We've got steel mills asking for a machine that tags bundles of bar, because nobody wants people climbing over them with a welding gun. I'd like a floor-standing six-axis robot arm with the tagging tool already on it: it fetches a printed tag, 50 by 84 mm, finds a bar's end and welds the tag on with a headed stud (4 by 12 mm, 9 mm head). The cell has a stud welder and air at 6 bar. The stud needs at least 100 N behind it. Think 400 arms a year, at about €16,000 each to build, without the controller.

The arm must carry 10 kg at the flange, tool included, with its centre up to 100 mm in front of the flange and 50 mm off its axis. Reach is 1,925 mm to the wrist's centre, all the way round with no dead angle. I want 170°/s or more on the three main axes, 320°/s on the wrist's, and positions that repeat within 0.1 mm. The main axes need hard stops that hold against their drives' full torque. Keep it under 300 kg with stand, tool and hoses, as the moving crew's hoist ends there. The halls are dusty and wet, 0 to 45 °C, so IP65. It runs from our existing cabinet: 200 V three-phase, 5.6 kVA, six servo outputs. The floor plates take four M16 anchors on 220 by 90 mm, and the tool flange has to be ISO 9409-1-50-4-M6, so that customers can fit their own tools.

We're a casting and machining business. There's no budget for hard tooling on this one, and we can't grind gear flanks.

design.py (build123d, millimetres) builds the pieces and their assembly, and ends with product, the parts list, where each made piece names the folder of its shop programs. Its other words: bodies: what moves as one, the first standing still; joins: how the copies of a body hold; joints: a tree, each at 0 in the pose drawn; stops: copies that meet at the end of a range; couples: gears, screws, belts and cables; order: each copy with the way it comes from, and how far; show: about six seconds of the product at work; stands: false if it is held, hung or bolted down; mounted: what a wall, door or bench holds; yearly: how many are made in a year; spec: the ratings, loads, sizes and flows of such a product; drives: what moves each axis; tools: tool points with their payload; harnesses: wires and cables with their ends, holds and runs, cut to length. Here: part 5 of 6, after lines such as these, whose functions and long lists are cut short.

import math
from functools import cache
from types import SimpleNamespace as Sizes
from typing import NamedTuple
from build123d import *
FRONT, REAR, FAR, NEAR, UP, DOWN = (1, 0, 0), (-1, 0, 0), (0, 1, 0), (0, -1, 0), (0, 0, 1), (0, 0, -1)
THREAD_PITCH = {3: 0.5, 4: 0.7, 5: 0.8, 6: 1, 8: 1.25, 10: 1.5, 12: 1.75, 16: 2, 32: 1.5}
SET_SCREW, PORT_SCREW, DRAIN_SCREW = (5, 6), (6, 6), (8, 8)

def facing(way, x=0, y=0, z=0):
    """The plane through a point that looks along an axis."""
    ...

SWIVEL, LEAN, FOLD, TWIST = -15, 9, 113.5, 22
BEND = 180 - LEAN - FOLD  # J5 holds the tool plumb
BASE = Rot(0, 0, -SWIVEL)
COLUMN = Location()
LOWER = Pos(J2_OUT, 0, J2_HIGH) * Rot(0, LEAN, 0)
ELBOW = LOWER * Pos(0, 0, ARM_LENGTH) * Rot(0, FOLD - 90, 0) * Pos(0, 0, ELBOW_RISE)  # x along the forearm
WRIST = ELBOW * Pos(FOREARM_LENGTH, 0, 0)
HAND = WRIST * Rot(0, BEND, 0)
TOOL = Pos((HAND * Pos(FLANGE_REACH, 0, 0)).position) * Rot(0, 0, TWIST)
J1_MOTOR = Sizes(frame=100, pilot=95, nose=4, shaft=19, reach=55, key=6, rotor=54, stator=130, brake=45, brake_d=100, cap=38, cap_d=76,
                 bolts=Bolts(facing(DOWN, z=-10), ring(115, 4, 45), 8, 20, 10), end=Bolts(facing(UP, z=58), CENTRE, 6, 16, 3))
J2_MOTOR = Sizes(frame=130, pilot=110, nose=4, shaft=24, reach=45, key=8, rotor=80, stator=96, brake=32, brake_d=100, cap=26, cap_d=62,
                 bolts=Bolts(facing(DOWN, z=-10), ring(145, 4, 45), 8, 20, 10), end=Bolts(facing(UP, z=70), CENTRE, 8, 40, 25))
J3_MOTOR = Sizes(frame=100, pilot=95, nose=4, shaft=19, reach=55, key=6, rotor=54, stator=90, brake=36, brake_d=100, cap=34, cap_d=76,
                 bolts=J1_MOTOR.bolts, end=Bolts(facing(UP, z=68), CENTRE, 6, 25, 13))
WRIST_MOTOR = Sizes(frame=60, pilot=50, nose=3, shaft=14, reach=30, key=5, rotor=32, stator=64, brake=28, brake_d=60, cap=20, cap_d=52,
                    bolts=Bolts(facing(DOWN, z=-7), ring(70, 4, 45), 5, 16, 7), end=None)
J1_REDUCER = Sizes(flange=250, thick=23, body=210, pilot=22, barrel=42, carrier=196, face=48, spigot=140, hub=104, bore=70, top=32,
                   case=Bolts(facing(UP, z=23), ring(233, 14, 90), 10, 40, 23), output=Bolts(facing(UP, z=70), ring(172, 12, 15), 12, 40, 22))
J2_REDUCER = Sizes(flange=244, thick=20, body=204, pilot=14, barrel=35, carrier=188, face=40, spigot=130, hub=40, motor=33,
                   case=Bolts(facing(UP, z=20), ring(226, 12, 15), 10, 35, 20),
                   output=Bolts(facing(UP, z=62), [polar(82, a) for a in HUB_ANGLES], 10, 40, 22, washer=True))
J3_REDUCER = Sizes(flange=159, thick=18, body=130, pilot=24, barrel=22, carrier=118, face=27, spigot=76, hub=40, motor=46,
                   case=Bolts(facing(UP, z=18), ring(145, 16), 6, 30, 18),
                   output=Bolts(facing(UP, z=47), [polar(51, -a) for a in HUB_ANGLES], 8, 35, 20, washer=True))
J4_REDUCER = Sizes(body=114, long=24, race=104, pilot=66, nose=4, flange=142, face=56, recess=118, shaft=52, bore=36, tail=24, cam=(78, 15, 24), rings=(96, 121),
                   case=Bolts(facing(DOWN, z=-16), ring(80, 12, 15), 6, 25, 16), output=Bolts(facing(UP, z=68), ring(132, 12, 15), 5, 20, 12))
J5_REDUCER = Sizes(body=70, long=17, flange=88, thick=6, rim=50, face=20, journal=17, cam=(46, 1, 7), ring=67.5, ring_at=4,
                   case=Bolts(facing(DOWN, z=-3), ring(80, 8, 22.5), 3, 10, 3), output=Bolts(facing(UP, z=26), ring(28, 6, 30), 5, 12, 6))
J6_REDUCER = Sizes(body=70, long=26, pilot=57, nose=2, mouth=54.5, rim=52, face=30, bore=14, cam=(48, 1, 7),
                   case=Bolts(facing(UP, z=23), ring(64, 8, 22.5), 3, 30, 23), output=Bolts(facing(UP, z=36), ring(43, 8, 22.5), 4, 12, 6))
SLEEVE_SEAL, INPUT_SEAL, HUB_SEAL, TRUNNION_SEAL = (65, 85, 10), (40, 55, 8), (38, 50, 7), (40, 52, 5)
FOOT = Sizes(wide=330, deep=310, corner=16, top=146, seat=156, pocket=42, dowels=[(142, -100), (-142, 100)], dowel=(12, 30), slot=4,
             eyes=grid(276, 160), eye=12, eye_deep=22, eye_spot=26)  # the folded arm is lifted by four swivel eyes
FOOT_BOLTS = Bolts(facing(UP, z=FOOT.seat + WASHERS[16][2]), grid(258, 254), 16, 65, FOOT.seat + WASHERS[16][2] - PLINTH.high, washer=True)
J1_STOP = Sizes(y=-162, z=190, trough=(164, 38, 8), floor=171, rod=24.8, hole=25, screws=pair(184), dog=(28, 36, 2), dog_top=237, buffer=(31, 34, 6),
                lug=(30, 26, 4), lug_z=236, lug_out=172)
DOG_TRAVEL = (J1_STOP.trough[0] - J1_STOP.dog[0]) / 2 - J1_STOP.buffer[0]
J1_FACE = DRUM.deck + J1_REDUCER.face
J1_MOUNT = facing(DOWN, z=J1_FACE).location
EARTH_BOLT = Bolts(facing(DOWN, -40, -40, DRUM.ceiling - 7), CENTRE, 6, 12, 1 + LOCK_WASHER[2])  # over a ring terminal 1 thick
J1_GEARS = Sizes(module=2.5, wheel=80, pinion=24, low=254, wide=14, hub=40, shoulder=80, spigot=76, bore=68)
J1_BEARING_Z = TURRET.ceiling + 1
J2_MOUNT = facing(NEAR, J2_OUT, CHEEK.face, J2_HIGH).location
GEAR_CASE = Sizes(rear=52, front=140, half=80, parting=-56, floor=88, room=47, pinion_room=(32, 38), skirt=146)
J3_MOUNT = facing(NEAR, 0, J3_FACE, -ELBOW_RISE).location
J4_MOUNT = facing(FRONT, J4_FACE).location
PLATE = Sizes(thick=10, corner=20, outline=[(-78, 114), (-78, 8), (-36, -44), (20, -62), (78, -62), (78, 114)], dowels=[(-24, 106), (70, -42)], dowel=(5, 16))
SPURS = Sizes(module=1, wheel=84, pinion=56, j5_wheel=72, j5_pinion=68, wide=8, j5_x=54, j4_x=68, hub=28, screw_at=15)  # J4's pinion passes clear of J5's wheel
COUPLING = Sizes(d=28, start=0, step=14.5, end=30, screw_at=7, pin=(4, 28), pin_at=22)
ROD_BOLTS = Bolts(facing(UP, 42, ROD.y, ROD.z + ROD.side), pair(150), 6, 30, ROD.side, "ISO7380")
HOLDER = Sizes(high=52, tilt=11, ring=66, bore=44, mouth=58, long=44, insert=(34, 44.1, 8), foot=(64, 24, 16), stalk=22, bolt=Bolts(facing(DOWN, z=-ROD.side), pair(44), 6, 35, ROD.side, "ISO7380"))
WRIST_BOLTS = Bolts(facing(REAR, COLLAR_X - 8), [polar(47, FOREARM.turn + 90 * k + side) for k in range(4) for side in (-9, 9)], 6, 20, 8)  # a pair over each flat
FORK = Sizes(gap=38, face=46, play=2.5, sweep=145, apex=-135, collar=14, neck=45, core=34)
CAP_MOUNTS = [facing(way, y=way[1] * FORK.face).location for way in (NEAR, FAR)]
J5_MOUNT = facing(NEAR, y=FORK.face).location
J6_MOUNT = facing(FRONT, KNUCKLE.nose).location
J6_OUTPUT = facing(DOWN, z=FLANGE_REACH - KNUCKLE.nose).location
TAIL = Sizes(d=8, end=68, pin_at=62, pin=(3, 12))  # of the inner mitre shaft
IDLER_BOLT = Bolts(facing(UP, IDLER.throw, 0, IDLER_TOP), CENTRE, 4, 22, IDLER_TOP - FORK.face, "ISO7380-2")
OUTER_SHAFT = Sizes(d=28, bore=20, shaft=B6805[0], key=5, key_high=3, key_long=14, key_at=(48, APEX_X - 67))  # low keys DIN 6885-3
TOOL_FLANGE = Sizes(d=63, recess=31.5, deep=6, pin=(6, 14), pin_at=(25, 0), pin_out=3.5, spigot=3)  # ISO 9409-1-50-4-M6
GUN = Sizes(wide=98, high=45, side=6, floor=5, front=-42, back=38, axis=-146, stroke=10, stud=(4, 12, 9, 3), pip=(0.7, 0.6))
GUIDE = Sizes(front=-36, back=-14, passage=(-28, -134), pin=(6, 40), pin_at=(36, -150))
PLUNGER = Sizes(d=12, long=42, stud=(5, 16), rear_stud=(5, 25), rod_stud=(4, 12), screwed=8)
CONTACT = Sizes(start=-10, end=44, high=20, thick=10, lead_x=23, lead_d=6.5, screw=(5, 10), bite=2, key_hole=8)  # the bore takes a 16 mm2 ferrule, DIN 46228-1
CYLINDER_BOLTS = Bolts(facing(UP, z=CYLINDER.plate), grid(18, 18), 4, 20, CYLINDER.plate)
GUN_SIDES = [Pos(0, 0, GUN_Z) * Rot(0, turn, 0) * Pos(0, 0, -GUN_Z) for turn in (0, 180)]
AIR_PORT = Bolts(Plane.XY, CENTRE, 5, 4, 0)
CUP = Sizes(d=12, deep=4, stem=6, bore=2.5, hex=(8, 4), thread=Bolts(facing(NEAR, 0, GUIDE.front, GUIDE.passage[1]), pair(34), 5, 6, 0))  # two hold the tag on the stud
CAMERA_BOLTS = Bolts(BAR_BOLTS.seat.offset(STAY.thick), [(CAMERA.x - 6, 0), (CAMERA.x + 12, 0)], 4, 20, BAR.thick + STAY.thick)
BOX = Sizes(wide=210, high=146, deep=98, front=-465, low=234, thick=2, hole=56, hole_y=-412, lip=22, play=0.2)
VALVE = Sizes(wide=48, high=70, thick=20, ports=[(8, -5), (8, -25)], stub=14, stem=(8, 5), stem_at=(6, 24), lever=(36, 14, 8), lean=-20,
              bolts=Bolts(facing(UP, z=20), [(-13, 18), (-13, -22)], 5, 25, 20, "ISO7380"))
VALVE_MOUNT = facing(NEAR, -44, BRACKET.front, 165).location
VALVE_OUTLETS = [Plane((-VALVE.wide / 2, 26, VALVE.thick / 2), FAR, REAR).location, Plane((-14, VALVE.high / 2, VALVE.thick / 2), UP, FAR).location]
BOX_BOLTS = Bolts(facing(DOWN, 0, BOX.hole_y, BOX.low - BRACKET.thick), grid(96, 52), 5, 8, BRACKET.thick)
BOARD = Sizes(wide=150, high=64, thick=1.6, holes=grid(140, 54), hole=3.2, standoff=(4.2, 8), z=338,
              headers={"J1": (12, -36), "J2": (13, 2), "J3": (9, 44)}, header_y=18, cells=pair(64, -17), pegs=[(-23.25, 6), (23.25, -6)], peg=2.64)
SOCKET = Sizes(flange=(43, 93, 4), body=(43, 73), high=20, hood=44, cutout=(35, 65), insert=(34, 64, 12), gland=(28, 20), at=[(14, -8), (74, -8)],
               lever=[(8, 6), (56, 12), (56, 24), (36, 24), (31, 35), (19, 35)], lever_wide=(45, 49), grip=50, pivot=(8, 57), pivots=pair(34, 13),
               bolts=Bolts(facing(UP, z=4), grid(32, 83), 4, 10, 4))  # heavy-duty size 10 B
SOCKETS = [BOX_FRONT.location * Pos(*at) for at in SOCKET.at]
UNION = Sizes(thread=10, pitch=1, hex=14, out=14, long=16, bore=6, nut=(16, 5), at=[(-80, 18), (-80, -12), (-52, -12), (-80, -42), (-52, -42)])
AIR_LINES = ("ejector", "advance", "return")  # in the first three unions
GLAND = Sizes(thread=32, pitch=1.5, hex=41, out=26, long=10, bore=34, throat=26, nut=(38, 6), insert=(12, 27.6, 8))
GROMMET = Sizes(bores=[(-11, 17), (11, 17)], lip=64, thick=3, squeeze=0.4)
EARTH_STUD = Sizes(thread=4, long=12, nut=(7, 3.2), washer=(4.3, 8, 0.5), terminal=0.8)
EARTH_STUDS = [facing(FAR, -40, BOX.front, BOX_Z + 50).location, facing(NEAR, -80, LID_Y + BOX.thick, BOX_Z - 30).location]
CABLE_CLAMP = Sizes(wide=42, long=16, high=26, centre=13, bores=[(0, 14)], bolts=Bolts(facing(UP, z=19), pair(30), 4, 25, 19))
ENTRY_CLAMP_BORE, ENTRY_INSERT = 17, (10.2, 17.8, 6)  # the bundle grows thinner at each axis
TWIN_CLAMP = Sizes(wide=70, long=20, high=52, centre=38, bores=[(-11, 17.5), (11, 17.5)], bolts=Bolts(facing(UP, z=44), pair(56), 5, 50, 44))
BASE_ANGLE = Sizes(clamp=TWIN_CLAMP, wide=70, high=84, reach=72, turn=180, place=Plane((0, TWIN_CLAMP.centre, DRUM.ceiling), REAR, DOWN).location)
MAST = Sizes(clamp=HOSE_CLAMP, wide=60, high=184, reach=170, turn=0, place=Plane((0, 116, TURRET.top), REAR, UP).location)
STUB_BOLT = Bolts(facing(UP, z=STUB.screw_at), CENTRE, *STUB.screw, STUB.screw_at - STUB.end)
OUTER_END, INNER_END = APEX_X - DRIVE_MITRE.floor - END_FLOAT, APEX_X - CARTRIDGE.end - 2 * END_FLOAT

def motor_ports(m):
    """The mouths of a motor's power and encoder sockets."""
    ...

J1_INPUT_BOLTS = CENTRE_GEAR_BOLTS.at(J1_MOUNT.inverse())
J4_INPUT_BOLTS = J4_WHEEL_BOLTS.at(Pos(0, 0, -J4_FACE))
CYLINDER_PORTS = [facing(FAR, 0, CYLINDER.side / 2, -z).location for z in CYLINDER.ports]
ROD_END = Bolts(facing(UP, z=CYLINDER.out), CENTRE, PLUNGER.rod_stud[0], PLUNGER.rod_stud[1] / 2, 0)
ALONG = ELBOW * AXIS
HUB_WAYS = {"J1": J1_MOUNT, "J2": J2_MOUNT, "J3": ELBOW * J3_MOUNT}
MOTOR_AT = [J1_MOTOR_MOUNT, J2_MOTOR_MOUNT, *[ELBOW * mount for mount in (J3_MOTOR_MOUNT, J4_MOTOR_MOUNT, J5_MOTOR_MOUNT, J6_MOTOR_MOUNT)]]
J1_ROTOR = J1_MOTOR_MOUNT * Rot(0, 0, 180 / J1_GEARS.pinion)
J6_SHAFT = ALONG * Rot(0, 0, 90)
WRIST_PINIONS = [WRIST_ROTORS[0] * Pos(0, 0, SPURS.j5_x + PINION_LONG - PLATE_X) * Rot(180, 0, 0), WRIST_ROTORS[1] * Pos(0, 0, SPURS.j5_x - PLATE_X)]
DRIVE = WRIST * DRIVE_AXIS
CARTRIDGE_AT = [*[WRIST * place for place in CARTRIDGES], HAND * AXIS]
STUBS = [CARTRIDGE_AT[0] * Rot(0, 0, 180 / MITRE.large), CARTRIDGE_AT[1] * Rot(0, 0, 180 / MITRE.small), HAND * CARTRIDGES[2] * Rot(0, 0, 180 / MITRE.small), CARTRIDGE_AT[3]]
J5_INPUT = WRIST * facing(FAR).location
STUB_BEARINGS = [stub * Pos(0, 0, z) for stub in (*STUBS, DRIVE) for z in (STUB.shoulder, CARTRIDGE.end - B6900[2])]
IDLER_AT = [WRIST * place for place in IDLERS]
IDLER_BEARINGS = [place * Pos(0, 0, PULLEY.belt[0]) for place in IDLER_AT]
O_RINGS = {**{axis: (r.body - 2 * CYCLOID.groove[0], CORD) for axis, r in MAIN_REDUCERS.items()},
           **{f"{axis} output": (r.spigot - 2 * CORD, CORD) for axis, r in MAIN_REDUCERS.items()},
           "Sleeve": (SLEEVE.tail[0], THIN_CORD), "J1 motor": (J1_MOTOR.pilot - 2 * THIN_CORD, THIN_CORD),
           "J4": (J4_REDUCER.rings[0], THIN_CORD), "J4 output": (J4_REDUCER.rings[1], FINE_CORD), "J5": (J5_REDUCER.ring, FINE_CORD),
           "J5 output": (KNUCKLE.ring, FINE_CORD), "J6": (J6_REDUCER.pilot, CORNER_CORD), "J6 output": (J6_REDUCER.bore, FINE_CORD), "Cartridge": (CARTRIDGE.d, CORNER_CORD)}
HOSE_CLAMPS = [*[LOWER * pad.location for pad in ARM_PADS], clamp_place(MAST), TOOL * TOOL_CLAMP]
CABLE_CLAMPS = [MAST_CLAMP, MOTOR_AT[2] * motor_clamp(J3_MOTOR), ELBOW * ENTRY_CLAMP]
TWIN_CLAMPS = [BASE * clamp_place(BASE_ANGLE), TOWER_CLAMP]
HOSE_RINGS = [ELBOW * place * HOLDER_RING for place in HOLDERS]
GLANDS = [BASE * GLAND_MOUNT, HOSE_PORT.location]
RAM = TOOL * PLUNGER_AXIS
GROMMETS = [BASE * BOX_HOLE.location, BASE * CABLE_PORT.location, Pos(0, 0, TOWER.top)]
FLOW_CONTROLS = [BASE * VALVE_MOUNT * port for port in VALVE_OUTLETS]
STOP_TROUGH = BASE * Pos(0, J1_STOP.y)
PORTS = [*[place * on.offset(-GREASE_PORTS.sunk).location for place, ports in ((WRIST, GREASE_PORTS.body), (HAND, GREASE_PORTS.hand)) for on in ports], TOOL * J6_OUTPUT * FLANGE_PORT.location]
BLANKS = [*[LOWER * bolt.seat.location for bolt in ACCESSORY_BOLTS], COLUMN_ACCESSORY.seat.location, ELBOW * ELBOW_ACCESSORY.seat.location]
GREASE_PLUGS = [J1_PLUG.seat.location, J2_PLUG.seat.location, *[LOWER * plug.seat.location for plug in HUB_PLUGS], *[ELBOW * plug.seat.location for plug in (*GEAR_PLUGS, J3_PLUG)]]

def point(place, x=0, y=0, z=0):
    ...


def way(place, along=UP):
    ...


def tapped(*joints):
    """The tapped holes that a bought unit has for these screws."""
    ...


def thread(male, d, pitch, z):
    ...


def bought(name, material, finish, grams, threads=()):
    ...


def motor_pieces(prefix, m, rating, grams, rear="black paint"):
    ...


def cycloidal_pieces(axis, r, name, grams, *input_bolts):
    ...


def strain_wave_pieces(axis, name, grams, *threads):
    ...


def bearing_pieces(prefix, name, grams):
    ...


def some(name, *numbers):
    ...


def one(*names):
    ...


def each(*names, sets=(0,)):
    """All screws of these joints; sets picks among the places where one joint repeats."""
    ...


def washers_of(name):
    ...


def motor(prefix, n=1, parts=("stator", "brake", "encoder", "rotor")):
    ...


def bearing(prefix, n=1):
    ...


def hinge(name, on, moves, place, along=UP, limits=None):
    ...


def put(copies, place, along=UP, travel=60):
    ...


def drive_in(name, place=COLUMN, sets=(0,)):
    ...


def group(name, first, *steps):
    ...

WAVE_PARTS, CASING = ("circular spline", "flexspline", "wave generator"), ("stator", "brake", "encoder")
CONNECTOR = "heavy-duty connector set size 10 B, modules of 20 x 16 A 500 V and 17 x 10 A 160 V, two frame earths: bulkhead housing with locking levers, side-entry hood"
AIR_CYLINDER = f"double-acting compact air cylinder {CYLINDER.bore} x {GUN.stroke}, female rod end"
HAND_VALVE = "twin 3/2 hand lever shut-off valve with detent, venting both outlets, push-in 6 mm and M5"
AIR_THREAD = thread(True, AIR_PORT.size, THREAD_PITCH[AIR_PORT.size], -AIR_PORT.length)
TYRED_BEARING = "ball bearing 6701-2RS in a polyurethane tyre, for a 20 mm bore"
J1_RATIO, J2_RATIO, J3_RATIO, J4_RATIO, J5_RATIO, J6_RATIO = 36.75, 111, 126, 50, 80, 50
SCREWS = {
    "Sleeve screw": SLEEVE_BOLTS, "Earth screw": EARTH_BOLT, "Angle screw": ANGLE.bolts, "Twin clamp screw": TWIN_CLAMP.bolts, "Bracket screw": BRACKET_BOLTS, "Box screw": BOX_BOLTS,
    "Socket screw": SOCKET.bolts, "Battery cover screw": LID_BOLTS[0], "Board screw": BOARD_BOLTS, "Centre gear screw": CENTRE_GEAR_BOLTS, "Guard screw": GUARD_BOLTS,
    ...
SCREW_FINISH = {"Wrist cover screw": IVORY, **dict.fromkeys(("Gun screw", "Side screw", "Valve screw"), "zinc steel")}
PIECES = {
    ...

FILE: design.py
    **motor_pieces("J3", J3_MOTOR, "1.3 kW 4.1 N m with 24 V brake 8 N m", (3200, 1200, 900, 300)),
    **motor_pieces("Wrist", WRIST_MOTOR, "400 W 1.27 N m with shaft oil seal, 24 V brake 1.3 N m", (850, 350, 400, 100)),
    **cycloidal_pieces("J1", J1_REDUCER, f"hollow cycloidal reducer RV-100C {J1_RATIO}:1 with main bearings, ordered with its sun gear and bearing on an input hub", (6500, 11500, 1500), J1_INPUT_BOLTS),
    **cycloidal_pieces("J2", J2_REDUCER, f"cycloidal reducer RV-110E {J2_RATIO}:1 with main bearings", (5400, 11600, 400)),
    **cycloidal_pieces("J3", J3_REDUCER, f"cycloidal reducer RV-42N {J3_RATIO}:1 with main bearings", (2000, 3950, 350)),
    **strain_wave_pieces("J4", f"hollow strain wave reducer size 32, {J4_RATIO}:1, with crossed roller bearing", (1500, 2100, 800), [J4_REDUCER.case], [J4_REDUCER.output], [J4_INPUT_BOLTS]),
    **strain_wave_pieces("J5", f"flat strain wave reducer size 20, {J5_RATIO}:1, with input shaft and crossed roller bearing", (420, 180, 130), [], [J5_REDUCER.output], [STUB_BOLT]),
    **strain_wave_pieces("J6", f"strain wave reducer size 20, {J6_RATIO}:1, with crossed roller bearing", (300, 260, 90), [], [J6_REDUCER.output], []),
    **bearing_pieces("Shaft", "ball bearing 6900-2RS C3", (4, 5)), **bearing_pieces("Tail", "ball bearing 6805-2RS", (9, 13)), **bearing_pieces("Drive", "ball bearing 6806-2RS C3", (10, 16)),
    "Steady bearing inner ring": bought(TYRED_BEARING, "steel", "steel", 1.4), "Steady bearing outer ring": bought(TYRED_BEARING, "rubber PU", "black rubber", 2),
    **bearing_pieces("Trunnion", "ball bearing 6808-2RS", (13, 20)), **bearing_pieces("Centre", "ball bearing 6815", (60, 90)), **bearing_pieces("Idler", "ball bearing 6000-2RS", (8, 11)),
    **{f"{name} O-ring": {"bought": "ORING {:g}x{:g}".format(*size)} for name, size in O_RINGS.items()},
    **{f"{name} seal": bought("radial lip seal {}x{}x{} FKM".format(*size), "rubber FKM", "#5a3826 rubber", grams)
       for name, size, grams in (("Sleeve", SLEEVE_SEAL, 35), ("Input", INPUT_SEAL, 14), ("Hub", HUB_SEAL, 10), ("Trunnion", TRUNNION_SEAL, 7))},
    **{f"{name} seal": bought("self-adhesive EPDM foam tape 10 x 3", "foam", "black rubber", grams) for name, grams in (("Lid", 3), ("Entry", 0.4))},
    "Keyway seal": bought("oil-resistant RTV silicone sealant", "silicone", "grey rubber", 0.13),
    "Corner seam": bought("polyurethane seam sealer", "rubber PU", "grey rubber", 1.5),
    # All screws but the earth screw get thread lock, and the grease, port and drain screws thread sealant; the reducers' are class 12.9, their washers 300 HV
    **{name: {"bought": f"{bolts.standard} M{bolts.size}x{bolts.length}", "finish": SCREW_FINISH.get(name, "blackened steel")} for name, bolts in SCREWS.items()},
    **{f"{name} screw": {"bought": "ISO4026 M{}x{}".format(*size)} for name, size in (("Set", SET_SCREW), ("Stop rod", SET_SCREW), ("Port", PORT_SCREW), ("Drain", DRAIN_SCREW), ("Terminal", CONTACT.screw))},
    **{f"{name} stud": {"bought": "ISO4026 M{}x{}".format(*size)} for name, size in (("Rod", PLUNGER.rod_stud), ("Plunger", PLUNGER.rear_stud), ("Chuck", PLUNGER.stud))},
    **{f"{name} screw": bought(f"flanged button screw ISO 7380-2 M{b.size} x {b.length}", "steel", "blackened steel", 3, thread(True, b.size, THREAD_PITCH[b.size], -b.length))
       for name, b in (("Shaft end", STUB_BOLT), ("Idler", IDLER_BOLT))},
    "Earth stud": {"bought": f"STUD M{EARTH_STUD.thread}x{EARTH_STUD.long}"}, "Earth nut": {"bought": f"ISO4032 M{EARTH_STUD.thread}"},
    "Stud lock washer": bought("serrated lock washer DIN 6798 A 4.3", "steel", "zinc steel", 0.1),
    **{f"{name} pin": bought("coiled spring pin ISO 8750 {} x {}".format(*size), "spring steel", "blackened steel", grams) for name, size, grams in (("Cross", TAIL.pin, 0.5), ("Coupling", COUPLING.pin, 2))},

    "Shaft key": bought(f"parallel key DIN 6885-3 A {OUTER_SHAFT.key} x {OUTER_SHAFT.key_high} x {OUTER_SHAFT.key_long}", "steel", "steel", 1.5),
    **{f"{name} nut": {"bought": f"CLINCH M{bolts.size}"} for name, bolts in (("Box", BOX_BOLTS), ("Panel", SOCKET.bolts), ("Hood", ROD_BOLTS), ("Tower", TWIN_CLAMP.bolts), ("Valve", VALVE.bolts))},
    **{f"{name} washer": {"bought": "ISO7089 M{}".format(SCREWS[f"{name} screw"].size)} for name in ("Foot", "Block", "J2 output", "J3 output")},
    "Earth lock washer": bought("serrated lock washer DIN 6798 A 6.4", "steel", "zinc steel", 0.3),
    "End washer": bought("washer DIN 440 6.6 x 22 x 2", "steel", "steel", 5),
    **{name: {"bought": "ISO2338 {}x{}".format(*size)} for name, size in (("Foot dowel", FOOT.dowel), ("Plate dowel", PLATE.dowel), ("Tool dowel", TOOL_FLANGE.pin), ("Guide pin", GUIDE.pin))},
    "Standoff": {"bought": f"STANDOFF M3x{BOARD.standoff[1]}"},
    "Pulley": bought("timing pulley HTD 5M, 20 teeth, flanged, 10 mm D bore", "aluminium", "aluminium", 22),
    "Belt": bought("timing belt HTD 375-5M-9", "rubber CR", "black rubber", 13),
    "Core plug": bought("barbed sealing plug 50", "rubber EPDM", "#d8d5c6 rubber", 13),
    "Twin clamp": bought("twin split block clamp", "PP", "black plastic", 55),
    **{f"{name} clamp": bought(f"split block clamp, {bore} mm", "PP", "black plastic", 12)
       for name, bore in (("Motor", CABLE_CLAMP.bores[0][1]), ("Entry", ENTRY_CLAMP_BORE))},
    "Hose clamp": bought("split block clamp for NW 25 conduit", "PP", "black plastic", 35),
    "Hose holder": bought("hinged conduit holder NW 25", "PA6", "black plastic", 90, tapped(HOLDER.bolt)),
    "Lead bush": bought("push-in cable bush for a 16 mm hole", "PA6", "black plastic", 1),
    "Holder insert": bought("gripping insert NW 25 for the conduit holder", "PA6", "black plastic", 5),
    # Glands, unions and sockets come with flat seals for the panel, which aren't drawn
    "Conduit gland": bought("conduit gland NW 25, M32 x 1.5", "PA6", "black plastic", 25, thread(True, GLAND.thread, GLAND.pitch, -GLAND.long)),
    "Gland insert": bought("slit multi-hole sealing insert M32", "rubber EPDM", "black rubber", 4),
    "Entry insert": bought("slit multi-hole sealing insert M20", "rubber EPDM", "black rubber", 1),
    "Gland nut": bought("lock nut M32 x 1.5", "PA6", "black plastic", 6, thread(False, GLAND.thread, GLAND.pitch, GLAND.nut[1])),
    "Air union": bought("push-in bulkhead union 6 mm, M10 x 1", "brass", "nickel", 18, thread(True, UNION.thread, UNION.pitch, -UNION.long)),
    **dict.fromkeys(("Union nut", "Air elbow nut"), bought("lock nut M10 x 1", "brass", "nickel", 5, thread(False, UNION.thread, UNION.pitch, UNION.nut[1]))),
    "Air elbow": bought("push-in bulkhead elbow 6 mm, M10 x 1", "brass", "nickel", 28, thread(True, UNION.thread, UNION.pitch, -UNION.long)),
    "Valve body": bought(HAND_VALVE, "aluminium", "black paint", 160, tapped(*[AIR_PORT.at(port) for port in VALVE_OUTLETS])),
    "Valve lever": bought(HAND_VALVE, "PA6", "#b3261e plastic", 4),
    "Flow control": bought("one-way flow control valve M5, push-in 6 mm", "PA6", "#3f7fa6 plastic", 10, AIR_THREAD),
    "Cable entry": bought("split cable-entry grommet 56, for two cables", "rubber EPDM", "black rubber", 24),
    "Union plug": bought("push-in blanking plug 6", "PA6", "black plastic", 0.6),
    "Socket": bought(CONNECTOR, "aluminium", "grey paint", 190),
    "Plug": bought(CONNECTOR, "aluminium", "grey paint", 260),
    "Cylinder body": bought(AIR_CYLINDER, "aluminium", "aluminium", 70, tapped(CYLINDER_BOLTS, *[AIR_PORT.at(port) for port in CYLINDER_PORTS])),
    "Cylinder rod": bought(AIR_CYLINDER, "steel", "steel", 20, tapped(ROD_END)),
    "Push-in fitting": bought("push-in fitting 6 mm, M5", "brass", "nickel", 6, AIR_THREAD),
    "Ejector": bought("in-line vacuum ejector, 0.5 nozzle, push-in 6 mm, vacuum port M5", "aluminium", "aluminium", 12, AIR_THREAD),
    "Suction cup": bought("flat suction cup 12 on an M5 stem", "brass", "nickel", 8, thread(True, CUP.thread.size, THREAD_PITCH[CUP.thread.size], -CUP.thread.length)),
    "Camera": bought("3D camera, PoE 6 W", "aluminium", "grey paint", 260, tapped(CAMERA_BOLTS)),
    "Lamp": bought("LED machine lamp 24 V 3 W", "aluminium", "chrome", 70),
    "Tag": {**bought("bundle tag 50 x 84", "PET", "white plastic", 3), "prop": True},
    "Weld stud": {**bought("headed weld stud 4 x 12", "steel", "steel", 2), "prop": True}}

BODIES = {
    "base": one("Base"), "J1 dog": one("Stop dog"),
    "column": [*one("Column", "J1 reducer case", "J1 O-ring", "Centre bearing outer ring", "Sleeve seal", "Motor guard", "Harness mast", "J2 reducer case", "J2 O-ring", "Input seal"),
               *motor("J1", 1, CASING), *motor("J2", 1, CASING), *each("J1 case screw", "J1 motor screw", "Guard screw", "J2 case screw", "J2 motor screw"),
               *each("Angle screw", "Twin clamp screw", sets=[1]), *each("Grease screw", "Buffer screw", sets=[0, 1]), *each("Cable clamp screw", "Tower screw"), *each("Hose clamp screw", sets=[2]),
               *one("J1 motor O-ring", "Motor clamp", "Tower gasket", "Tower foot", "Tower tube", "Tower cap"), *some("Tower nut", 1, 2), *some("Shoulder buffer", 1, 2),
               "Twin clamp-2", "Cable entry-3", "Hose clamp-3", "Blanking screw-6", "Conduit gland-2"],
    "J1 input": [*one("J1 reducer input", "Centre gear", "Centre bearing inner ring"), *each("Centre gear screw")],
    "J1 rotor": one("J1 motor rotor", "J1 pinion", "End washer", "J1 end screw"),
    "J2 rotor": one("J2 motor rotor", "J2 reducer input", "J2 end screw"),
    "lower arm": [*one("Lower arm", "J2 reducer carrier", "J3 reducer carrier", "J2 output O-ring", "J3 output O-ring", "Elbow stop pin", "Elbow buffer"),
                  *each("J2 output screw", "J3 output screw"), *washers_of("J2 output screw"), *washers_of("J3 output screw"), *some("Grease screw", 3, 4), *some("Core plug", 1, 2),
                  *some("Blanking screw", 1, 2, 3, 4, 5), *some("Hose clamp", 1, 2), *each("Hose clamp screw", sets=[0, 1])],
    "elbow": [*one("Elbow housing", "J3 reducer case", "J3 O-ring", "J4 circular spline", "Motor plate", "Hub seal", "Motor lantern", "Cover gasket", "Motor cover", "Elbow hood", "Hose rod"),
              "Input seal-2", *one("Entry seal", "Entry insert", "J4 O-ring", "Reducer shroud"), *some("Grease screw", 5, 6, 7), *motor("J3", 1, CASING), *[copy for n in (1, 2, 3) for copy in motor("Wrist", n, CASING)],
              *some("Plate dowel", 1, 2), "Motor clamp-2", "Entry clamp-1", "Blanking screw-7", *some("Hood nut", 1, 2), *some("Hose holder", 1, 2), "Holder insert-1",
              *each("Cable clamp screw", sets=[1, 2]), *each("Wrist motor screw", "Holder screw", sets=[0, 1]),
              *each("J3 case screw", "J3 motor screw", "J4 case screw", "Plate screw", "Lantern screw", "Cover screw", "Hood screw", "Rod screw", "Shroud screw")],
    "J3 rotor": one("J3 motor rotor", "J3 reducer input", "J3 end screw"),
    "J4 input": [*one("J4 wave generator", "J4 wheel", "Tail bearing outer ring"), *each("J4 wheel screw")],
    "J4 rotor": one("Wrist motor rotor", "Wrist pinion", "Set screw"),
    "J5 rotor": ["Wrist motor rotor-2", "J5 pinion-1", "Set screw-2"],
    "forearm": [*one("Forearm", "J4 flexspline", "Wrist body", "J5 circular spline", "Trunnion bearing inner ring"), *each("J4 output screw", "Collar screw", "J5 case screw"),
                *some("Drive bearing outer ring", 1, 2), *some("Bearing cartridge", 1, 2, 3), *each("Cartridge screw", sets=[0, 1, 2]), *some("Shaft bearing outer ring", *range(1, 7)),
                *some("Belt", 1, 2), *some("Wrist gasket", 1, 2), *some("Wrist cover", 1, 2), *each("Wrist cover screw", sets=[0, 1]),
                *some("Idler post", 1, 2), *some("Idler bearing inner ring", 1, 2), *some("Idler screw", 1, 2),
                *one("J4 output O-ring", "J5 O-ring"), *some("Cartridge O-ring", 1, 2, 3), *some("Port screw", 1, 2)],
    "J5 idler": ["Idler bearing outer ring-1"], "J6 idler": ["Idler bearing outer ring-2"],
    "J5 shaft": [*one("Outer shaft", "Drive mitre gear", "J5 wheel", "Keyway seal", "Tail bearing inner ring", "Steady bearing outer ring"), "Set screw-3", *some("Shaft key", 1, 2),
                 *some("Drive bearing inner ring", 1, 2), *some("Shaft bearing outer ring", 9, 10)],
    "J5 cross shaft": [*one("Large mitre shaft", "Pulley", "Shaft end screw", "Bearing spacer"), *some("Shaft bearing inner ring", 1, 2)],
    "J5 input": ["J5 wave generator-1", "Pulley-4", "Shaft end screw-4"],
    # The J6 rotor turns with this shaft, but runs in its own motor on the elbow
    "J6 shaft": [*one("Inner shaft", "Inner mitre shaft", "Steady bearing inner ring", "Cross pin", "Coupling", "Coupling pin"), *some("Shaft bearing inner ring", 9, 10),
                 "Bearing spacer-5", "Wrist motor rotor-3", "Set screw-4"],
    "J6 cross shaft": ["Small mitre shaft-1", "Pulley-2", "Shaft end screw-2", "Bearing spacer-2", *some("Shaft bearing inner ring", 3, 4)],
    "J6 trunnion shaft": ["Small mitre shaft-2", "Pulley-3", "Shaft end screw-3", "Bearing spacer-3", *some("Shaft bearing inner ring", 5, 6)],
    "wrist": [*one("Bending housing", "J5 flexspline", "J5 output O-ring", "Trunnion bearing outer ring", "Trunnion seal", "J6 circular spline"), *each("J5 output screw", "J6 case screw"),
              "Bearing cartridge-4", *each("Cartridge screw", sets=[3]), *some("Shaft bearing outer ring", 7, 8), "J6 O-ring-1", *some("Port screw", 3, 4)],
    "J6 input": ["Small mitre shaft-3", "J6 wave generator-1", "Shaft end screw-5", "Bearing spacer-4", *some("Shaft bearing inner ring", 7, 8)],
    "flange": [*one("Tool flange", "J6 flexspline", "Tool adapter", "Tool dowel", "Tool post", "Insulating block", "Camera bar", "Camera", "Lamp", "Hose stay"),
               *one("Guide block", "Guide pin", "Ejector", "Cylinder plate", "Lead bush", "Cylinder body", "Head floor"), *some("Head side", 1, 2), *some("Push-in fitting", 1, 2), "Port screw-6",
               *each("J6 output screw", "Adapter screw", "Post screw", "Block screw", "Gun screw", "Sill screw", "Bar screw", "Camera screw", "Lamp screw", "Cylinder screw"),
               *each("Side screw", sets=[0, 1]), *washers_of("Block screw"), *some("Suction cup", 1, 2), "J6 output O-ring-1", "Port screw-5", "Hose clamp-4", *each("Hose clamp screw", sets=[3])],
    "plunger": one("Plunger", "Cylinder rod", "Rod stud", "Plunger insulator", "Plunger stud", "Contact bar", "Terminal screw", "Chuck stud", "Stud chuck", "Weld stud", "Tag")}

MITRE_SHAFTS = ["Large mitre shaft-1", *some("Small mitre shaft", 1, 2, 3)]
# The centre bearing floats in its seat, and the trunnion bearing on its journal
BEARING_SEATS = [(bearing("Centre"), "Centre gear-1", None), (bearing("Tail"), "Outer shaft-1", None), (bearing("Trunnion"), None, "Bending housing-1"),
                 *[(bearing("Drive", n), "Drive mitre gear-1", "Wrist body-1") for n in (1, 2)], *[(bearing("Shaft", n), "Inner mitre shaft-1", "Drive mitre gear-1") for n in (9, 10)],
                 *[(bearing("Shaft", 2 * k + n), shaft, f"Bearing cartridge-{k + 1}") for k, shaft in enumerate(MITRE_SHAFTS) for n in (1, 2)]]
# Lip seals, dowels, keys, the spring pin and the self-clinching parts are drawn at their fitted sizes
JOINS = [*[[side, seat, "press"] for rings, *seats in BEARING_SEATS for side, seat in zip(rings, seats) if seat],
         *[[a, b, "press"] for a, b in (("Sleeve seal-1", "Column-1"), ("Input seal-1", "Column-1"), ("Input seal-2", "Elbow housing-1"), ("Hub seal-1", "Motor plate-1"),
                                        ("Shaft key-1", "Outer shaft-1"), ("Shaft key-2", "Outer shaft-1"), ("Cross pin-1", "Inner mitre shaft-1"), ("Entry insert-1", "Entry clamp-1"),
                                        ("Tool dowel-1", "Tool adapter-1"), ("Trunnion seal-1", "Bending housing-1"), ("Gland insert-1", "Conduit gland-1"), ("Holder insert-1", "Hose holder-2"),
                                        ("Earth stud-1", "Connector box-1"), ("Earth stud-2", "Battery cover-1"), ("Sleeve liner-1", "Cable sleeve-1"),
                                        ("Cable entry-1", "Connector box-1"), ("Cable entry-2", "Cable plate-1"), ("Cable entry-3", "Tower cap-1"))],
         *[[f"Idler bearing inner ring-{n}", f"Idler post-{n}", "press"] for n in (1, 2)],
         *[[*one(a, b), "glue"] for a, b in (("Elbow stop pin", "Lower arm"), ("Steady bearing inner ring", "Inner shaft"), ("Tail bearing outer ring", "J4 wheel"))],  # retaining compound
         *[[*one(a, b), "press"] for a, b in (("Coupling pin", "Coupling"), ("Coupling pin", "Inner shaft"), ("Steady bearing outer ring", "Outer shaft"))],
         *[[*one("Tower tube", name), "weld"] for name in ("Tower foot", "Tower cap")],  # TIG, all round
         *[[copy, "Plinth-1", "press"] for copy in some("Foot dowel", 1, 2)],
         *[[copy, "Base-1", "glue"] for copy in some("Base buffer", 1, 2)], *[[copy, "Tower cap-1", "press"] for copy in some("Tower nut", 1, 2)],
         ["Guide pin-1", "Guide block-1", "press"], ["Lead bush-1", "Cylinder plate-1", "press"], *[[copy, "Box bracket-1", "press"] for copy in some("Valve nut", 1, 2)],
         ["Keyway seal-1", "J5 wheel-1", "glue"],
         ["Lid seal-1", "Battery cover-1", "glue"], ["Entry seal-1", "Motor cover-1", "glue"], *[[copy, "Connector box-1", "glue"] for copy in some("Corner seam", 1, 2, 3, 4)],
         *[[f"Union plug-{n}", f"Air union-{n + len(AIR_LINES)}", "press"] for n in (1, 2)],  # gripped by the unions' collets
         *[[copy, "Elbow housing-1", "press"] for copy in some("Plate dowel", 1, 2)], *[[copy, "Lower arm-1", "press"] for copy in some("Core plug", 1, 2)],
         *[[copy, "Battery cover-1", "press"] for copy in some("Standoff", 1, 2, 3, 4)], *[[copy, "Elbow hood-1", "press"] for copy in some("Hood nut", 1, 2)],
         *[[copy, "Connector box-1", "press"] for copy in (*some("Box nut", 1, 2, 3, 4), *some("Panel nut", *range(1, 13)))]]

# The ranges are the bare arm's. J1 to J3 end at stops that hold the drives' peak torque, and their buffers are renewed after a crash; the wrist is limited by the controller.
# With hose rod and tool on, the cell keeps J3 above -113 degrees (less far back if J2 leans back over 25), where the rod's holder nears the motor guard, and J5 within 110, where the camera nears the wrist
JOINTS = [hinge("J1", "base", "column", Pos(0, 0, J1_FACE), UP, [-180 - SWIVEL, 180 - SWIVEL]),
          hinge("J2", "column", "lower arm", J2_MOUNT, DOWN, [-105 - LEAN, 155 - LEAN]),
          hinge("J3", "lower arm", "elbow", ELBOW * J3_MOUNT, DOWN, [-150 - FOLD, 163 - FOLD]),
          hinge("J4", "elbow", "forearm", ALONG * Pos(0, 0, GEAR_CASE.front), UP, [-270, 270]),
          hinge("J5", "forearm", "wrist", WRIST, FAR, [-145 - BEND, 145 - BEND]),
          hinge("J6", "wrist", "flange", TOOL, DOWN, [-360 + TWIST, 360 + TWIST]),
          {**hinge("Plunger", "flange", "plunger", RAM * Pos(0, 0, 2 * GUN.stroke), UP, [0, GUN.stroke]), "type": "slide"},
          {**hinge("J1 dog", "base", "J1 dog", STOP_TROUGH * Pos(0, 0, J1_STOP.z), FRONT, [-DOG_TRAVEL, DOG_TRAVEL]), "type": "slide", "holds_by": "load"},  # the column's lug moves it
          # Each shaft's angle counts from the body named; the J6 shaft runs in the J5 shaft, and the trunnion shaft in the forearm's cheek
          *[hinge(name, on, name, place) for name, on, place in (
              ("J1 input", "column", Pos(0, 0, J1_BEARING_Z)), ("J1 rotor", "column", MOTOR_AT[0]), ("J2 rotor", "column", MOTOR_AT[1]), ("J3 rotor", "elbow", MOTOR_AT[2]),
              ("J4 input", "elbow", ELBOW * J4_MOUNT), ("J4 rotor", "elbow", MOTOR_AT[3]), ("J5 rotor", "elbow", MOTOR_AT[4]),
              ("J5 shaft", "forearm", ALONG * Pos(0, 0, OUTER_END)), ("J5 cross shaft", "forearm", STUB_BEARINGS[0]), ("J5 input", "forearm", J5_INPUT * Pos(0, 0, FORK.face)),
              ("J6 shaft", "forearm", STUB_BEARINGS[8]), ("J6 cross shaft", "forearm", STUB_BEARINGS[2]), ("J6 trunnion shaft", "wrist", STUB_BEARINGS[4]), ("J6 input", "wrist", STUB_BEARINGS[6]),
              ("J5 idler", "forearm", IDLER_BEARINGS[0]), ("J6 idler", "forearm", IDLER_BEARINGS[1]))]]


def couple(follows, drive, ratio, follower, driver, **more):
    return {"follows": follows, "drive": drive, "ratio": ratio, "between": [follower, driver], **more}


# Each train is given for its own axis: J4 also turns the J5 and J6 motors, and J5 the J6 motor, which the controller allows for
COUPLES = [couple("J1 input", "J1", -J1_RATIO, "J1 reducer input-1", "J1 reducer carrier-1", unit=True),
           couple("J1 rotor", "J1 input", J1_GEARS.wheel / J1_GEARS.pinion, "J1 pinion-1", "Centre gear-1"),
           couple("J2 rotor", "J2", -J2_RATIO, "J2 reducer input-1", "J2 reducer carrier-1", unit=True),
           couple("J3 rotor", "J3", J3_RATIO, "J3 reducer input-1", "J3 reducer carrier-1", unit=True),
           *[couple(f"{axis} input", axis, -ratio, f"{axis} wave generator-1", f"{axis} flexspline-1", unit=True) for axis, ratio in (("J4", J4_RATIO), ("J5", J5_RATIO), ("J6", J6_RATIO))],
           couple("J4 rotor", "J4 input", -SPURS.wheel / SPURS.pinion, "Wrist pinion-1", "J4 wheel-1"),
           couple("J5 cross shaft", "J5 input", 1, "Pulley-1", "Pulley-4", belt="Belt-1"),
           couple("J5 shaft", "J5 cross shaft", 1, "Drive mitre gear-1", "Large mitre shaft-1"),
           couple("J5 rotor", "J5 shaft", -SPURS.j5_wheel / SPURS.j5_pinion, "J5 pinion-1", "J5 wheel-1"),
           couple("J6 trunnion shaft", "J6 input", -1, "Small mitre shaft-2", "Small mitre shaft-3"),
           couple("J6 cross shaft", "J6 trunnion shaft", 1, "Pulley-2", "Pulley-3", belt="Belt-2"),
           *[{"follows": f"{axis} idler", "drive": f"{axis} cross shaft", "between": [f"Idler bearing outer ring-{n}", f"Pulley-{n}"], "belt": f"Belt-{n}", "crossed": True}
             for n, axis in enumerate(("J5", "J6"), 1)],
           couple("J6 shaft", "J6 cross shaft", -1, "Inner mitre shaft-1", "Small mitre shaft-1")]


def cycloidal_group(axis, *more):
    return group(f"{axis} reducer", one(*[f"{axis} reducer {part}" for part in ("case", "carrier", "input")]), put(one(f"{axis} O-ring"), HUB_WAYS[axis], DOWN), *more)


def main_axis_steps(axis, seal):
    """Seal, reducer and motor of J2 or J3."""
    place, at = HUB_WAYS[axis], MOTOR_AT[int(axis[1]) - 1]
    return [put([seal], place), put([f"@{axis} reducer"], place), drive_in(f"{axis} case screw", place), put([f"@{axis} motor"], at, DOWN, 80), drive_in(f"{axis} motor screw", at), drive_in(f"{axis} end screw", at)]


def strain_wave(axis):
    return one(*[f"{axis} {part}" for part in WAVE_PARTS])


def cartridge_steps(k):
    return [put([f"@cartridge {k + 1}"], CARTRIDGE_AT[k]), drive_in("Cartridge screw", CARTRIDGE_AT[k], [k])]


CLAMPS = {"Cable": list(zip([*some("Motor clamp", 1, 2), "Entry clamp-1"], CABLE_CLAMPS)), "Hose": list(zip(some("Hose clamp", 1, 2, 3, 4), HOSE_CLAMPS)),
          "Twin": list(zip(some("Twin clamp", 1, 2), TWIN_CLAMPS))}


def clamp_steps(kind, k):
    copy, place = CLAMPS[kind][k]
    return [put([copy], place, travel=20), drive_in(f"{kind} clamp screw", place, [k])]


def earth_steps(n):
    place = BASE * EARTH_STUDS[n - 1]
    return [put([f"Earth stud-{n}"], place, DOWN, 20), put([f"Stud lock washer-{n}"], place, travel=110), put([f"Earth nut-{n}"], place, travel=110)]


# Clamps, hose holders, cable entries and inserts are split, and are closed round the harnesses only when these are in; the bundles are potted where they pass an entry.
# The box's seams are gunned, the motor plate and the wrist collar get flange sealant, and the gear rooms are greased before their screws go in
BENCH = [
    group("tower", one("Tower foot"), put(one("Tower tube"), COLUMN), put(one("Tower cap"), COLUMN), put(some("Tower nut", 1, 2), COLUMN, FAR, 10), put(["Cable entry-3"], COLUMN)),
    group("plinth", one("Plinth"), put(some("Foot dowel", 1, 2), BASE)),
    group("entry clamp", one("Entry clamp"), put(one("Entry insert"), CABLE_CLAMPS[2], NEAR, 20)),
    group("mast", one("Harness mast"), *clamp_steps("Hose", 2), *clamp_steps("Cable", 0)),
    cycloidal_group("J1", put(one("Centre gear"), COLUMN), drive_in("Centre gear screw"), put(bearing("Centre"), COLUMN)), cycloidal_group("J2"), cycloidal_group("J3"),
    group("column", one("Column"), put(one("Sleeve seal"), J1_MOUNT, travel=90), put(["@J1 reducer"], J1_MOUNT, travel=90), drive_in("J1 case screw", J1_MOUNT),
          put(some("Shoulder buffer", 1, 2), J2_MOUNT), drive_in("Buffer screw", J2_MOUNT, [0, 1])),
    group("J1 motor", motor("J1"), put(one("J1 pinion"), J1_ROTOR), put(one("End washer"), J1_ROTOR), drive_in("J1 end screw", J1_ROTOR)),
    group("J2 motor", motor("J2")), group("J3 motor", motor("J3"), *clamp_steps("Cable", 1)),
    group("elbow buffer", one("Elbow stop pin"), put(one("Elbow buffer"), LOWER, NEAR)),
    group("J4 reducer", strain_wave("J4"), put(one("J4 O-ring"), ALONG, DOWN), put(one("J4 output O-ring"), ALONG)),
    group("J5 reducer", strain_wave("J5"), put(one("J5 O-ring"), WRIST, NEAR)),
    group("J6 reducer", strain_wave("J6"), put(one("J6 O-ring"), HAND, REAR), put(one("J6 output O-ring"), HAND, FRONT)),
    group("lower arm", one("Lower arm"), put([*some("Core plug", 1, 2), *one("J2 output O-ring", "J3 output O-ring")], LOWER, FAR),
          put(["@elbow buffer"], LOWER, FAR), *clamp_steps("Hose", 0), *clamp_steps("Hose", 1)),
    group("elbow", one("Elbow housing"), put(["@J4 reducer"], ALONG, travel=80), drive_in("J4 case screw", ALONG), put(one("J4 wheel"), ALONG, DOWN, 180), drive_in("J4 wheel screw", ALONG),
          *main_axis_steps("J3", "Input seal-2")),
    *[group(f"cartridge {k + 1}", [f"Bearing cartridge-{k + 1}"], put(bearing("Shaft", 2 * k + 1), STUBS[k], DOWN), put([f"Bearing spacer-{k + 1}"], STUBS[k]),
            put(bearing("Shaft", 2 * k + 2), STUBS[k]), put([shaft], STUBS[k], DOWN), *[put([f"Cartridge O-ring-{k + 1}"], STUBS[k], DOWN)] * (k < 3))
      for k, shaft in enumerate(MITRE_SHAFTS)],
    group("drive gear", one("Drive mitre gear"), put(bearing("Drive", 1), DRIVE), put(bearing("Drive", 2), DRIVE), put(bearing("Shaft", 9), DRIVE, DOWN), put(["Bearing spacer-5"], DRIVE),
          put(bearing("Shaft", 10), DRIVE), put(one("Inner mitre shaft"), DRIVE, DOWN), put(one("Cross pin"), DRIVE, FRONT)),
    group("inner shaft", one("Inner shaft"), put(bearing("Steady"), ALONG, DOWN, 420), put(one("Coupling"), ALONG, DOWN), put(one("Coupling pin"), J6_SHAFT, FAR)),
    group("outer shaft", one("Outer shaft"), put(bearing("Tail"), ALONG, DOWN), put(some("Shaft key", 1, 2), ALONG, FRONT), put(one("J5 wheel"), ALONG, DOWN), put(["Set screw-3"], ALONG, REAR),
          {"put": one("Keyway seal"), "in_place": "poured"}),
    group("bending housing", one("Bending housing"), put(bearing("Trunnion"), HAND, NEAR), put(one("Trunnion seal"), HAND, NEAR), put(one("J5 output O-ring"), HAND, FAR)),
    *[group(f"idler {n}", [f"Idler post-{n}"], put(bearing("Idler", n), place)) for n, place in enumerate(IDLER_AT, 1)],
    *[group(f"belt {k + 1}", [f"Belt-{k + 1}"], *[{"put": [f"Pulley-{n}"], "from": way(WRIST, side), "travel": 20} for n in pulleys]) for k, (side, pulleys) in enumerate(((FAR, (1, 4)), (NEAR, (2, 3))))],
    group("wrist", one("Wrist body"), put(["@bending housing"], HAND, FRONT, 120), put(["@J5 reducer"], WRIST, FAR), drive_in("J5 case screw", WRIST * J5_MOUNT),
          put(each("J5 output screw"), WRIST, NEAR, 90), put(["@drive gear"], DRIVE), *[step for k in range(4) for step in cartridge_steps(k)],
          put(["@J6 reducer"], HAND, FRONT), drive_in("J6 case screw", HAND * J6_MOUNT), put(["Shaft end screw-5"], HAND, FRONT),
          put(one("Tool flange"), HAND, FRONT), drive_in("J6 output screw", TOOL * J6_OUTPUT),
          put(["@belt 1"], WRIST, FAR), put(some("Shaft end screw", 1, 4), WRIST, FAR), put(["@belt 2"], WRIST, NEAR), put(some("Shaft end screw", 2, 3), WRIST, NEAR),
          *[step for n, place in enumerate(IDLER_AT, 1) for step in (put([f"@idler {n}"], place), put([f"Idler screw-{n}"], place))],
          *[step for k, cap in enumerate(CAP_MOUNTS) for step in (put([f"Wrist gasket-{k + 1}"], WRIST * cap), put([f"Wrist cover-{k + 1}"], WRIST * cap), drive_in("Wrist cover screw", WRIST * cap, [k]))]),
    group("motor plate", one("Motor plate"), put(one("Hub seal"), ALONG),
          *[step for k, pinion in enumerate(one("Wrist pinion", "J5 pinion"))
            for step in (put(motor("Wrist", k + 1), ALONG, DOWN), drive_in("Wrist motor screw", ALONG, [k]), put([pinion], ALONG), put([f"Set screw-{k + 1}"], WRIST_PINIONS[k], REAR, 12))]),
    group("J6 motor", motor("Wrist", 3), put(["@inner shaft"], ALONG), put(["Set screw-4"], J6_SHAFT, REAR)),
    group("motor cover", one("Motor cover"), put(one("Entry seal"), ALONG)),
    group("cable plate", one("Cable plate"), put(["Cable entry-2"], GROMMETS[1])),
    group("box bracket", one("Box bracket"), put(some("Valve nut", 1, 2), BASE, FAR, 10), put(one("Valve body", "Valve lever"), BASE, NEAR), drive_in("Valve screw", BASE * VALVE_MOUNT),
          *[put([f"Flow control-{n}"], place, travel=20) for n, place in enumerate(FLOW_CONTROLS, 1)], put(some("Air elbow", 1, 2), BASE, FRONT), put(some("Air elbow nut", 1, 2), BASE, REAR, 20)),
    group("elbow hood", one("Elbow hood"), put(some("Hood nut", 1, 2), ELBOW, DOWN, 10)),
    group("connector box", one("Connector box"), put(some("Box nut", 1, 2, 3, 4), BASE, UP, 10), put(some("Panel nut", 1, 2), BASE, REAR, 10), put(some("Panel nut", 3, 4), BASE, FRONT, 10),
          put(some("Panel nut", *range(5, 13)), BASE, FAR, 110), put(one("Cable entry"), GROMMETS[0]), *earth_steps(1), {"put": some("Corner seam", 1, 2, 3, 4), "in_place": "poured"},
          put([*some("Socket", 1, 2), *some("Air union", 1, 2, 3, 4, 5)], BASE, NEAR),
          drive_in("Socket screw", BASE * SOCKETS[0], [0, 1]), put(some("Union nut", 1, 2, 3, 4, 5), BASE, FAR, 110), put(one("Conduit gland"), GLANDS[0]), put(one("Gland nut"), GLANDS[0], DOWN, 20),
          put(one("Gland insert"), GLANDS[0], DOWN, 20), put(some("Union plug", 1, 2), BASE, NEAR)),
    group("battery cover", one("Battery cover"), put(some("Standoff", 1, 2, 3, 4), BASE, FAR), *earth_steps(2), put(one("Lid seal"), BASE, NEAR),
          put(one("Battery board"), BASE, NEAR), drive_in("Board screw", BASE)),
    group("hose rod", one("Hose rod"), put(some("Hose holder", 1, 2), ELBOW), drive_in("Holder screw", ELBOW, [0, 1]), put(one("Holder insert"), HOSE_RINGS[1])),
    group("tool neck", one("Tool adapter"), put(one("Tool dowel"), TOOL), put(one("Tool post"), TOOL, DOWN), drive_in("Post screw", TOOL)),
    group("guide block", one("Guide block"), put(one("Guide pin", "Ejector"), TOOL, FAR), put(["Port screw-6"], TOOL, REAR), put(some("Suction cup", 1, 2), TOOL, NEAR)),
    group("plunger drive", one("Cylinder body", "Cylinder rod"), put(some("Push-in fitting", 1, 2), TOOL), put(one("Rod stud"), RAM), put(one("Plunger insulator"), RAM),
          put(one("Cylinder plate"), RAM), drive_in("Cylinder screw", RAM), put(one("Lead bush"), RAM), *[put(one(name), RAM) for name in ("Plunger stud", "Contact bar", "Plunger", "Chuck stud")],
          put(one("Terminal screw"), TOOL, DOWN)),
    group("camera", one("Camera bar"), put(one("Camera"), TOOL, NEAR), put(one("Hose stay"), TOOL, FAR), drive_in("Camera screw", TOOL), *clamp_steps("Hose", 3))]

LINE = [
    {"put": one("Base")}, put(one("Sleeve O-ring", "J1 output O-ring"), BASE), put(one("Drain screw"), BASE, FAR),
    put([*some("Base buffer", 1, 2), "Stop dog-1"], BASE, travel=80), put(one("Stop rod"), BASE, FRONT, 220), put(some("Stop rod screw", 1, 2), BASE),
    put(one("Cable sleeve"), BASE), drive_in("Sleeve screw", BASE), put(one("Sleeve liner"), BASE, travel=170), put(["@column"], COLUMN, travel=160), drive_in("J1 output screw", J1_MOUNT),
    put(one("Base clamp bracket"), BASE, DOWN, 160), drive_in("Angle screw", BASE_ANGLE.place), put(one("Earth lock washer"), BASE, DOWN), drive_in("Earth screw"),
    put(one("Tower gasket"), COLUMN), put(["@tower"], COLUMN), drive_in("Tower screw"),
    put(one("J1 motor O-ring"), COLUMN), put(["@J1 motor"], COLUMN, travel=100), drive_in("J1 motor screw", MOTOR_AT[0]), put(["@mast"], COLUMN), drive_in("Angle screw", MAST.place, [1]),
    *main_axis_steps("J2", "Input seal-1"), put(["Conduit gland-2"], J2_MOUNT),
    put(["@lower arm"], J2_MOUNT), put(washers_of("J2 output screw"), J2_MOUNT), drive_in("J2 output screw", J2_MOUNT),
    put(["@elbow"], ELBOW, FAR), put(washers_of("J3 output screw"), J2_MOUNT), drive_in("J3 output screw", J2_MOUNT),
    put(one("Forearm"), ALONG), drive_in("J4 output screw", ALONG), put(one("Reducer shroud"), ALONG, travel=700), drive_in("Shroud screw", ALONG), put(["@outer shaft"], ALONG, DOWN, 820),
    put(["@wrist"], ALONG, travel=40),
    *[{"put": [copy], "path": [way(WRIST * WRIST_BOLTS.seat.location, move) for move in ((0, 0, 50), (2 * x, 2 * y, 0))]} for copy, (x, y) in zip(each("Collar screw"), WRIST_BOLTS.spots)],
    put(some("Plate dowel", 1, 2), ALONG, DOWN), put(["@motor plate"], ALONG, DOWN, 180), drive_in("Plate screw", ELBOW), put(one("Motor lantern"), ALONG, DOWN, 140),
    put(["@J6 motor"], ALONG, DOWN, 860), drive_in("Lantern screw", ALONG), put(one("Cover gasket"), ALONG, DOWN, 200),
    put(["@entry clamp"], CABLE_CLAMPS[2], travel=20), drive_in("Cable clamp screw", CABLE_CLAMPS[2], [2]),
    *[drive_in(name, place, [k]) for name, places in (("Grease screw", GREASE_PLUGS), ("Blanking screw", BLANKS)) for k, place in enumerate(places)],
    *[put([f"Port screw-{n}"], place, travel=20) for n, place in enumerate(PORTS, 1)],
    put(one("Nose gasket"), BASE, NEAR), put(["@cable plate"], BASE, NEAR), put(["@box bracket"], BASE, NEAR), drive_in("Bracket screw", BASE),
    put(["@connector box"], BASE), drive_in("Box screw", BASE),
    put(["@motor cover"], ALONG, DOWN, 220), drive_in("Cover screw", ELBOW), put(one("Motor guard"), COLUMN, NEAR, 140), drive_in("Guard screw"),
    put(["@elbow hood"], ELBOW, travel=160), drive_in("Hood screw", ELBOW), put(["@hose rod"], ELBOW), drive_in("Rod screw", ELBOW),
    put(["@tool neck"], TOOL, DOWN), drive_in("Adapter screw", TOOL), put(one("Insulating block"), TOOL, DOWN), put(washers_of("Block screw"), TOOL, DOWN), drive_in("Block screw", TOOL),
    put(["@guide block"], TOOL, DOWN), drive_in("Sill screw", TOOL), put(["@plunger drive"], TOOL, FAR, 80), put(one("Head floor"), TOOL, DOWN), drive_in("Gun screw", TOOL),
    *[step for k, side in enumerate(GUN_SIDES) for step in (put([f"Head side-{k + 1}"], TOOL * side, FRONT), drive_in("Side screw", TOOL * side, [k]))],
    put(one("Stud chuck"), RAM), put(one("Lamp"), TOOL, FRONT), drive_in("Lamp screw", TOOL),
    put(["@camera"], TOOL, FAR, 80), drive_in("Bar screw", TOOL),
    *clamp_steps("Twin", 0), *clamp_steps("Twin", 1), put(["@plinth"], BASE, DOWN, 140),
    *[{"put": [copy], "path": [way(BASE, move) for move in ((0, 0, 110), (2 * x, 2 * y, 0))]} for copies in (washers_of("Foot screw"), each("Foot screw")) for copy, (x, y) in zip(copies, FOOT_BOLTS.spots)],
    put(["@battery cover"], BASE, FAR, 45), drive_in("Battery cover screw", BASE), put(each("Battery cover screw", sets=[1]), BASE, REAR),
    put(one("Weld stud"), TOOL, NEAR), put(one("Tag"), TOOL, NEAR), put(some("Plug", 1, 2), BASE, NEAR)]


# ======== Wiring
# Supply rails, all from the controller's cabinet (200 V three-phase, 5.6 kVA), whose two-channel stop circuit cuts the drives and drops the brakes:
#   six servo drives, 200 V, through X1: J1 11 A, J2 16 A, J3 7.5 A, J4 to J6 2.8 A each, three times that at peak; U, V, W and earth to each motor's power plug
#   six brake outputs, 24 V, through X1: J1 to J3 0.8 A, J4 to J6 0.3 A; a pair to each motor's power plug
#   encoder supply, 5 V 0.75 A, and six RS-485 inputs, through X2 and the battery board's 1.5 A fuse; a screened cable to each encoder,
#   whose screen goes on FG pins to the encoder's case, by the board's screws to the earthed box, and through X2 to the controller
#   encoder backup, 3.6 V 0.4 mA, from the two lithium cells on the battery board, in the same cables
#   tool, from the stud welder and the cell's panel through the hose pack: welding lead, air at 6 bar for the ejector and both sides of the cylinder, 24 V 0.13 A for the lamp, Ethernet with power for the camera;
#   the weld current returns through the bars and the conveyor, and the air valves and these leads' fuses are in the cell

ENCODER_CORES = [("SD{}+", "blue"), ("SD{}-", "white"), ("GND", "black"), ("+5V", "red"), ("GND", "brown"), ("VBAT", "orange"), ("FG", "grey")]
ENCODER_PINS = (1, 2, 3, 4, 5, 6, 8)  # the last takes the screen's sleeved drain wire
MOTOR_WIRING = {1: (J1_MOTOR, 14, 11, 0.8), 2: (J2_MOTOR, 12, 16, 0.8), 3: (J3_MOTOR, 16, 7.5, 0.8), **dict.fromkeys((4, 5, 6), (WRIST_MOTOR, 22, 2.8, 0.3))}  # AWG, amps, brake amps


def encoder_pins(axis):
    """The battery board's header for an axis, and its pins in the order of the cores."""
    return f"J{(axis + 2) // 3}", [8 * ((axis - 1) % 3) + pin for pin in ENCODER_PINS]


def end(on, by, place, **more):
    return {"on": on, "by": by, "at": point(place), "out": way(place), "row": way(place, FRONT), **more}

def onward(along, x, y, z):
    """Where a cable goes on to the cell."""
    return {"by": "open", "at": point(BASE, x, y, z), "out": way(BASE, along)}


def held(copy, place, clamp, bore=0):
    return {"by": copy, "at": point(place, clamp.bores[bore][0], 0, clamp.centre), "along": way(place, FAR)}


def breakout(place, along, x, y, z):
    return {"at": point(place, x, y, z), "along": way(place, along)}


def by(place, *spots):
    return [point(place, *spot) for spot in spots]


def covered(cover, *via):
    return {"via": list(via), "cover": cover}


def motor_ends(axis):
    m, at = MOTOR_WIRING[axis][0], MOTOR_AT[axis - 1]
    power, signal = (at * port.location for port in motor_ports(m))
    if m.end:
        return {f"m{axis}": end(f"J{axis} motor brake-1", "M23 6", power, fitted_in_place=True), f"e{axis}": end(f"J{axis} motor encoder-1", "M12 8", signal)}
    return {f"{name}{axis}": end(f"Wrist motor encoder-{axis - 3}", plug, port, row=way(port, FAR), keyed="lead length and sleeve colour")
            for name, plug, port in (("m", "Micro-Fit 2x3", power), ("e", "Micro-Fit 2x4", signal))}


def motor_wires(axis):
    _, gauge, amps, brake = MOTOR_WIRING[axis]
    leads = [(f"U{axis}", gauge, "red", amps), (f"V{axis}", gauge, "white", amps), (f"W{axis}", gauge, "black", amps), ("PE", gauge, "green-yellow", 0),
             (f"BRAKE{axis}+", 24, "yellow", brake), (f"BRAKE{axis}-", 24, "blue", brake)]
    poles = [3 * axis - 2, 3 * axis - 1, 3 * axis, axis + (18 if axis < 3 else 30), 19 + 2 * axis, 20 + 2 * axis]
    return [[net, f"x1.{poles[pin - 1]}", f"m{axis}.{pin}", f"AWG{size} PTFE flex 600 V {colour}", load] for pin, (net, size, colour, load) in enumerate(leads, 1)]


def encoder_cable(axis):
    header, pins = encoder_pins(axis)
    return {"kind": "6x0.14 screened twisted-pair robot cable", "d": 4, "from": header, "to": f"e{axis}",
            "cores": [[net.format(axis), str(pin), str(k), colour, 0.13] for pin, k, (net, colour) in zip(pins, ENCODER_PINS, ENCODER_CORES)]}


# Poles 1 to 20 bear 16 A, 21 to 37 only 10 A; 38 and 39 are the frame's earths
INSERTS = [end("Connector box-1", "heavy-duty 39", BASE * place * facing(DOWN, z=-SOCKET.insert[2]).location, drawn=f"Socket-{n}", amps=16, fitted_in_place=True, keyed="coding pins")
           for n, place in enumerate(SOCKETS, 1)]
EARTH_RINGS = {name: {**end(f"Earth stud-{n}", "ring M4", BASE * place * Pos(0, 0, BOX.thick + EARTH_STUD.washer[2])), "out": way(BASE, out), "row": way(BASE * place)}
               for n, (name, place, out) in enumerate(zip(("pb", "pl"), EARTH_STUDS, (DOWN, FRONT)), 1)}
# Each bundle passes the entries of box, nose and tower, and twists between the twin clamps, which are closed with J1 in the middle of its range
THROUGH_J1 = [{**{name: {"by": f"Cable entry-{n}", "at": point(place, x, 0, -BOX.thick / 2), "along": way(place)} for n, (name, place) in enumerate(zip(("entry", "nose", "cap"), GROMMETS), 1)},
               **{name: {**held(*clamp, TWIN_CLAMP, k), "after": clamp[0]} for name, clamp in zip(("foot", "head"), CLAMPS["Twin"])}} for k, (x, _) in enumerate(GROMMET.bores)]
CONDUIT, WRIST_CONDUIT, LEAD_CONDUIT = (f"conduit {bore}" for bore in (25, 12, 10))
TRUNK_NETS = [*[f"SD{axis}{sign}" for axis in range(6, 0, -1) for sign in "+-"], "GND", "+5V_IN", "GND", "BAT_SENSE", "FG", "FG"]
LOOP_LONG, LOOP = 1200, [(0, 152, 305), (56, 268, 365), (86, 372, 587), (104, 368, 848), (226, 250, 1096)]

MOTOR_HARNESS = {
    "name": "Motor harness", "after": "Box screw-1",
    "ends": {"x1": INSERTS[0], "pe": {**end("Earth screw-1", "ring M6", BASE * EARTH_BOLT.seat.offset(-EARTH_BOLT.grip).location), "out": way(BASE, NEAR), "row": way(BASE, DOWN)}, **EARTH_RINGS,
             **{header: {"board": "Battery board-1", "ref": header} for header in ("J1", "J2")}, **{name: plug for axis in MOTOR_WIRING for name, plug in motor_ends(axis).items()}},
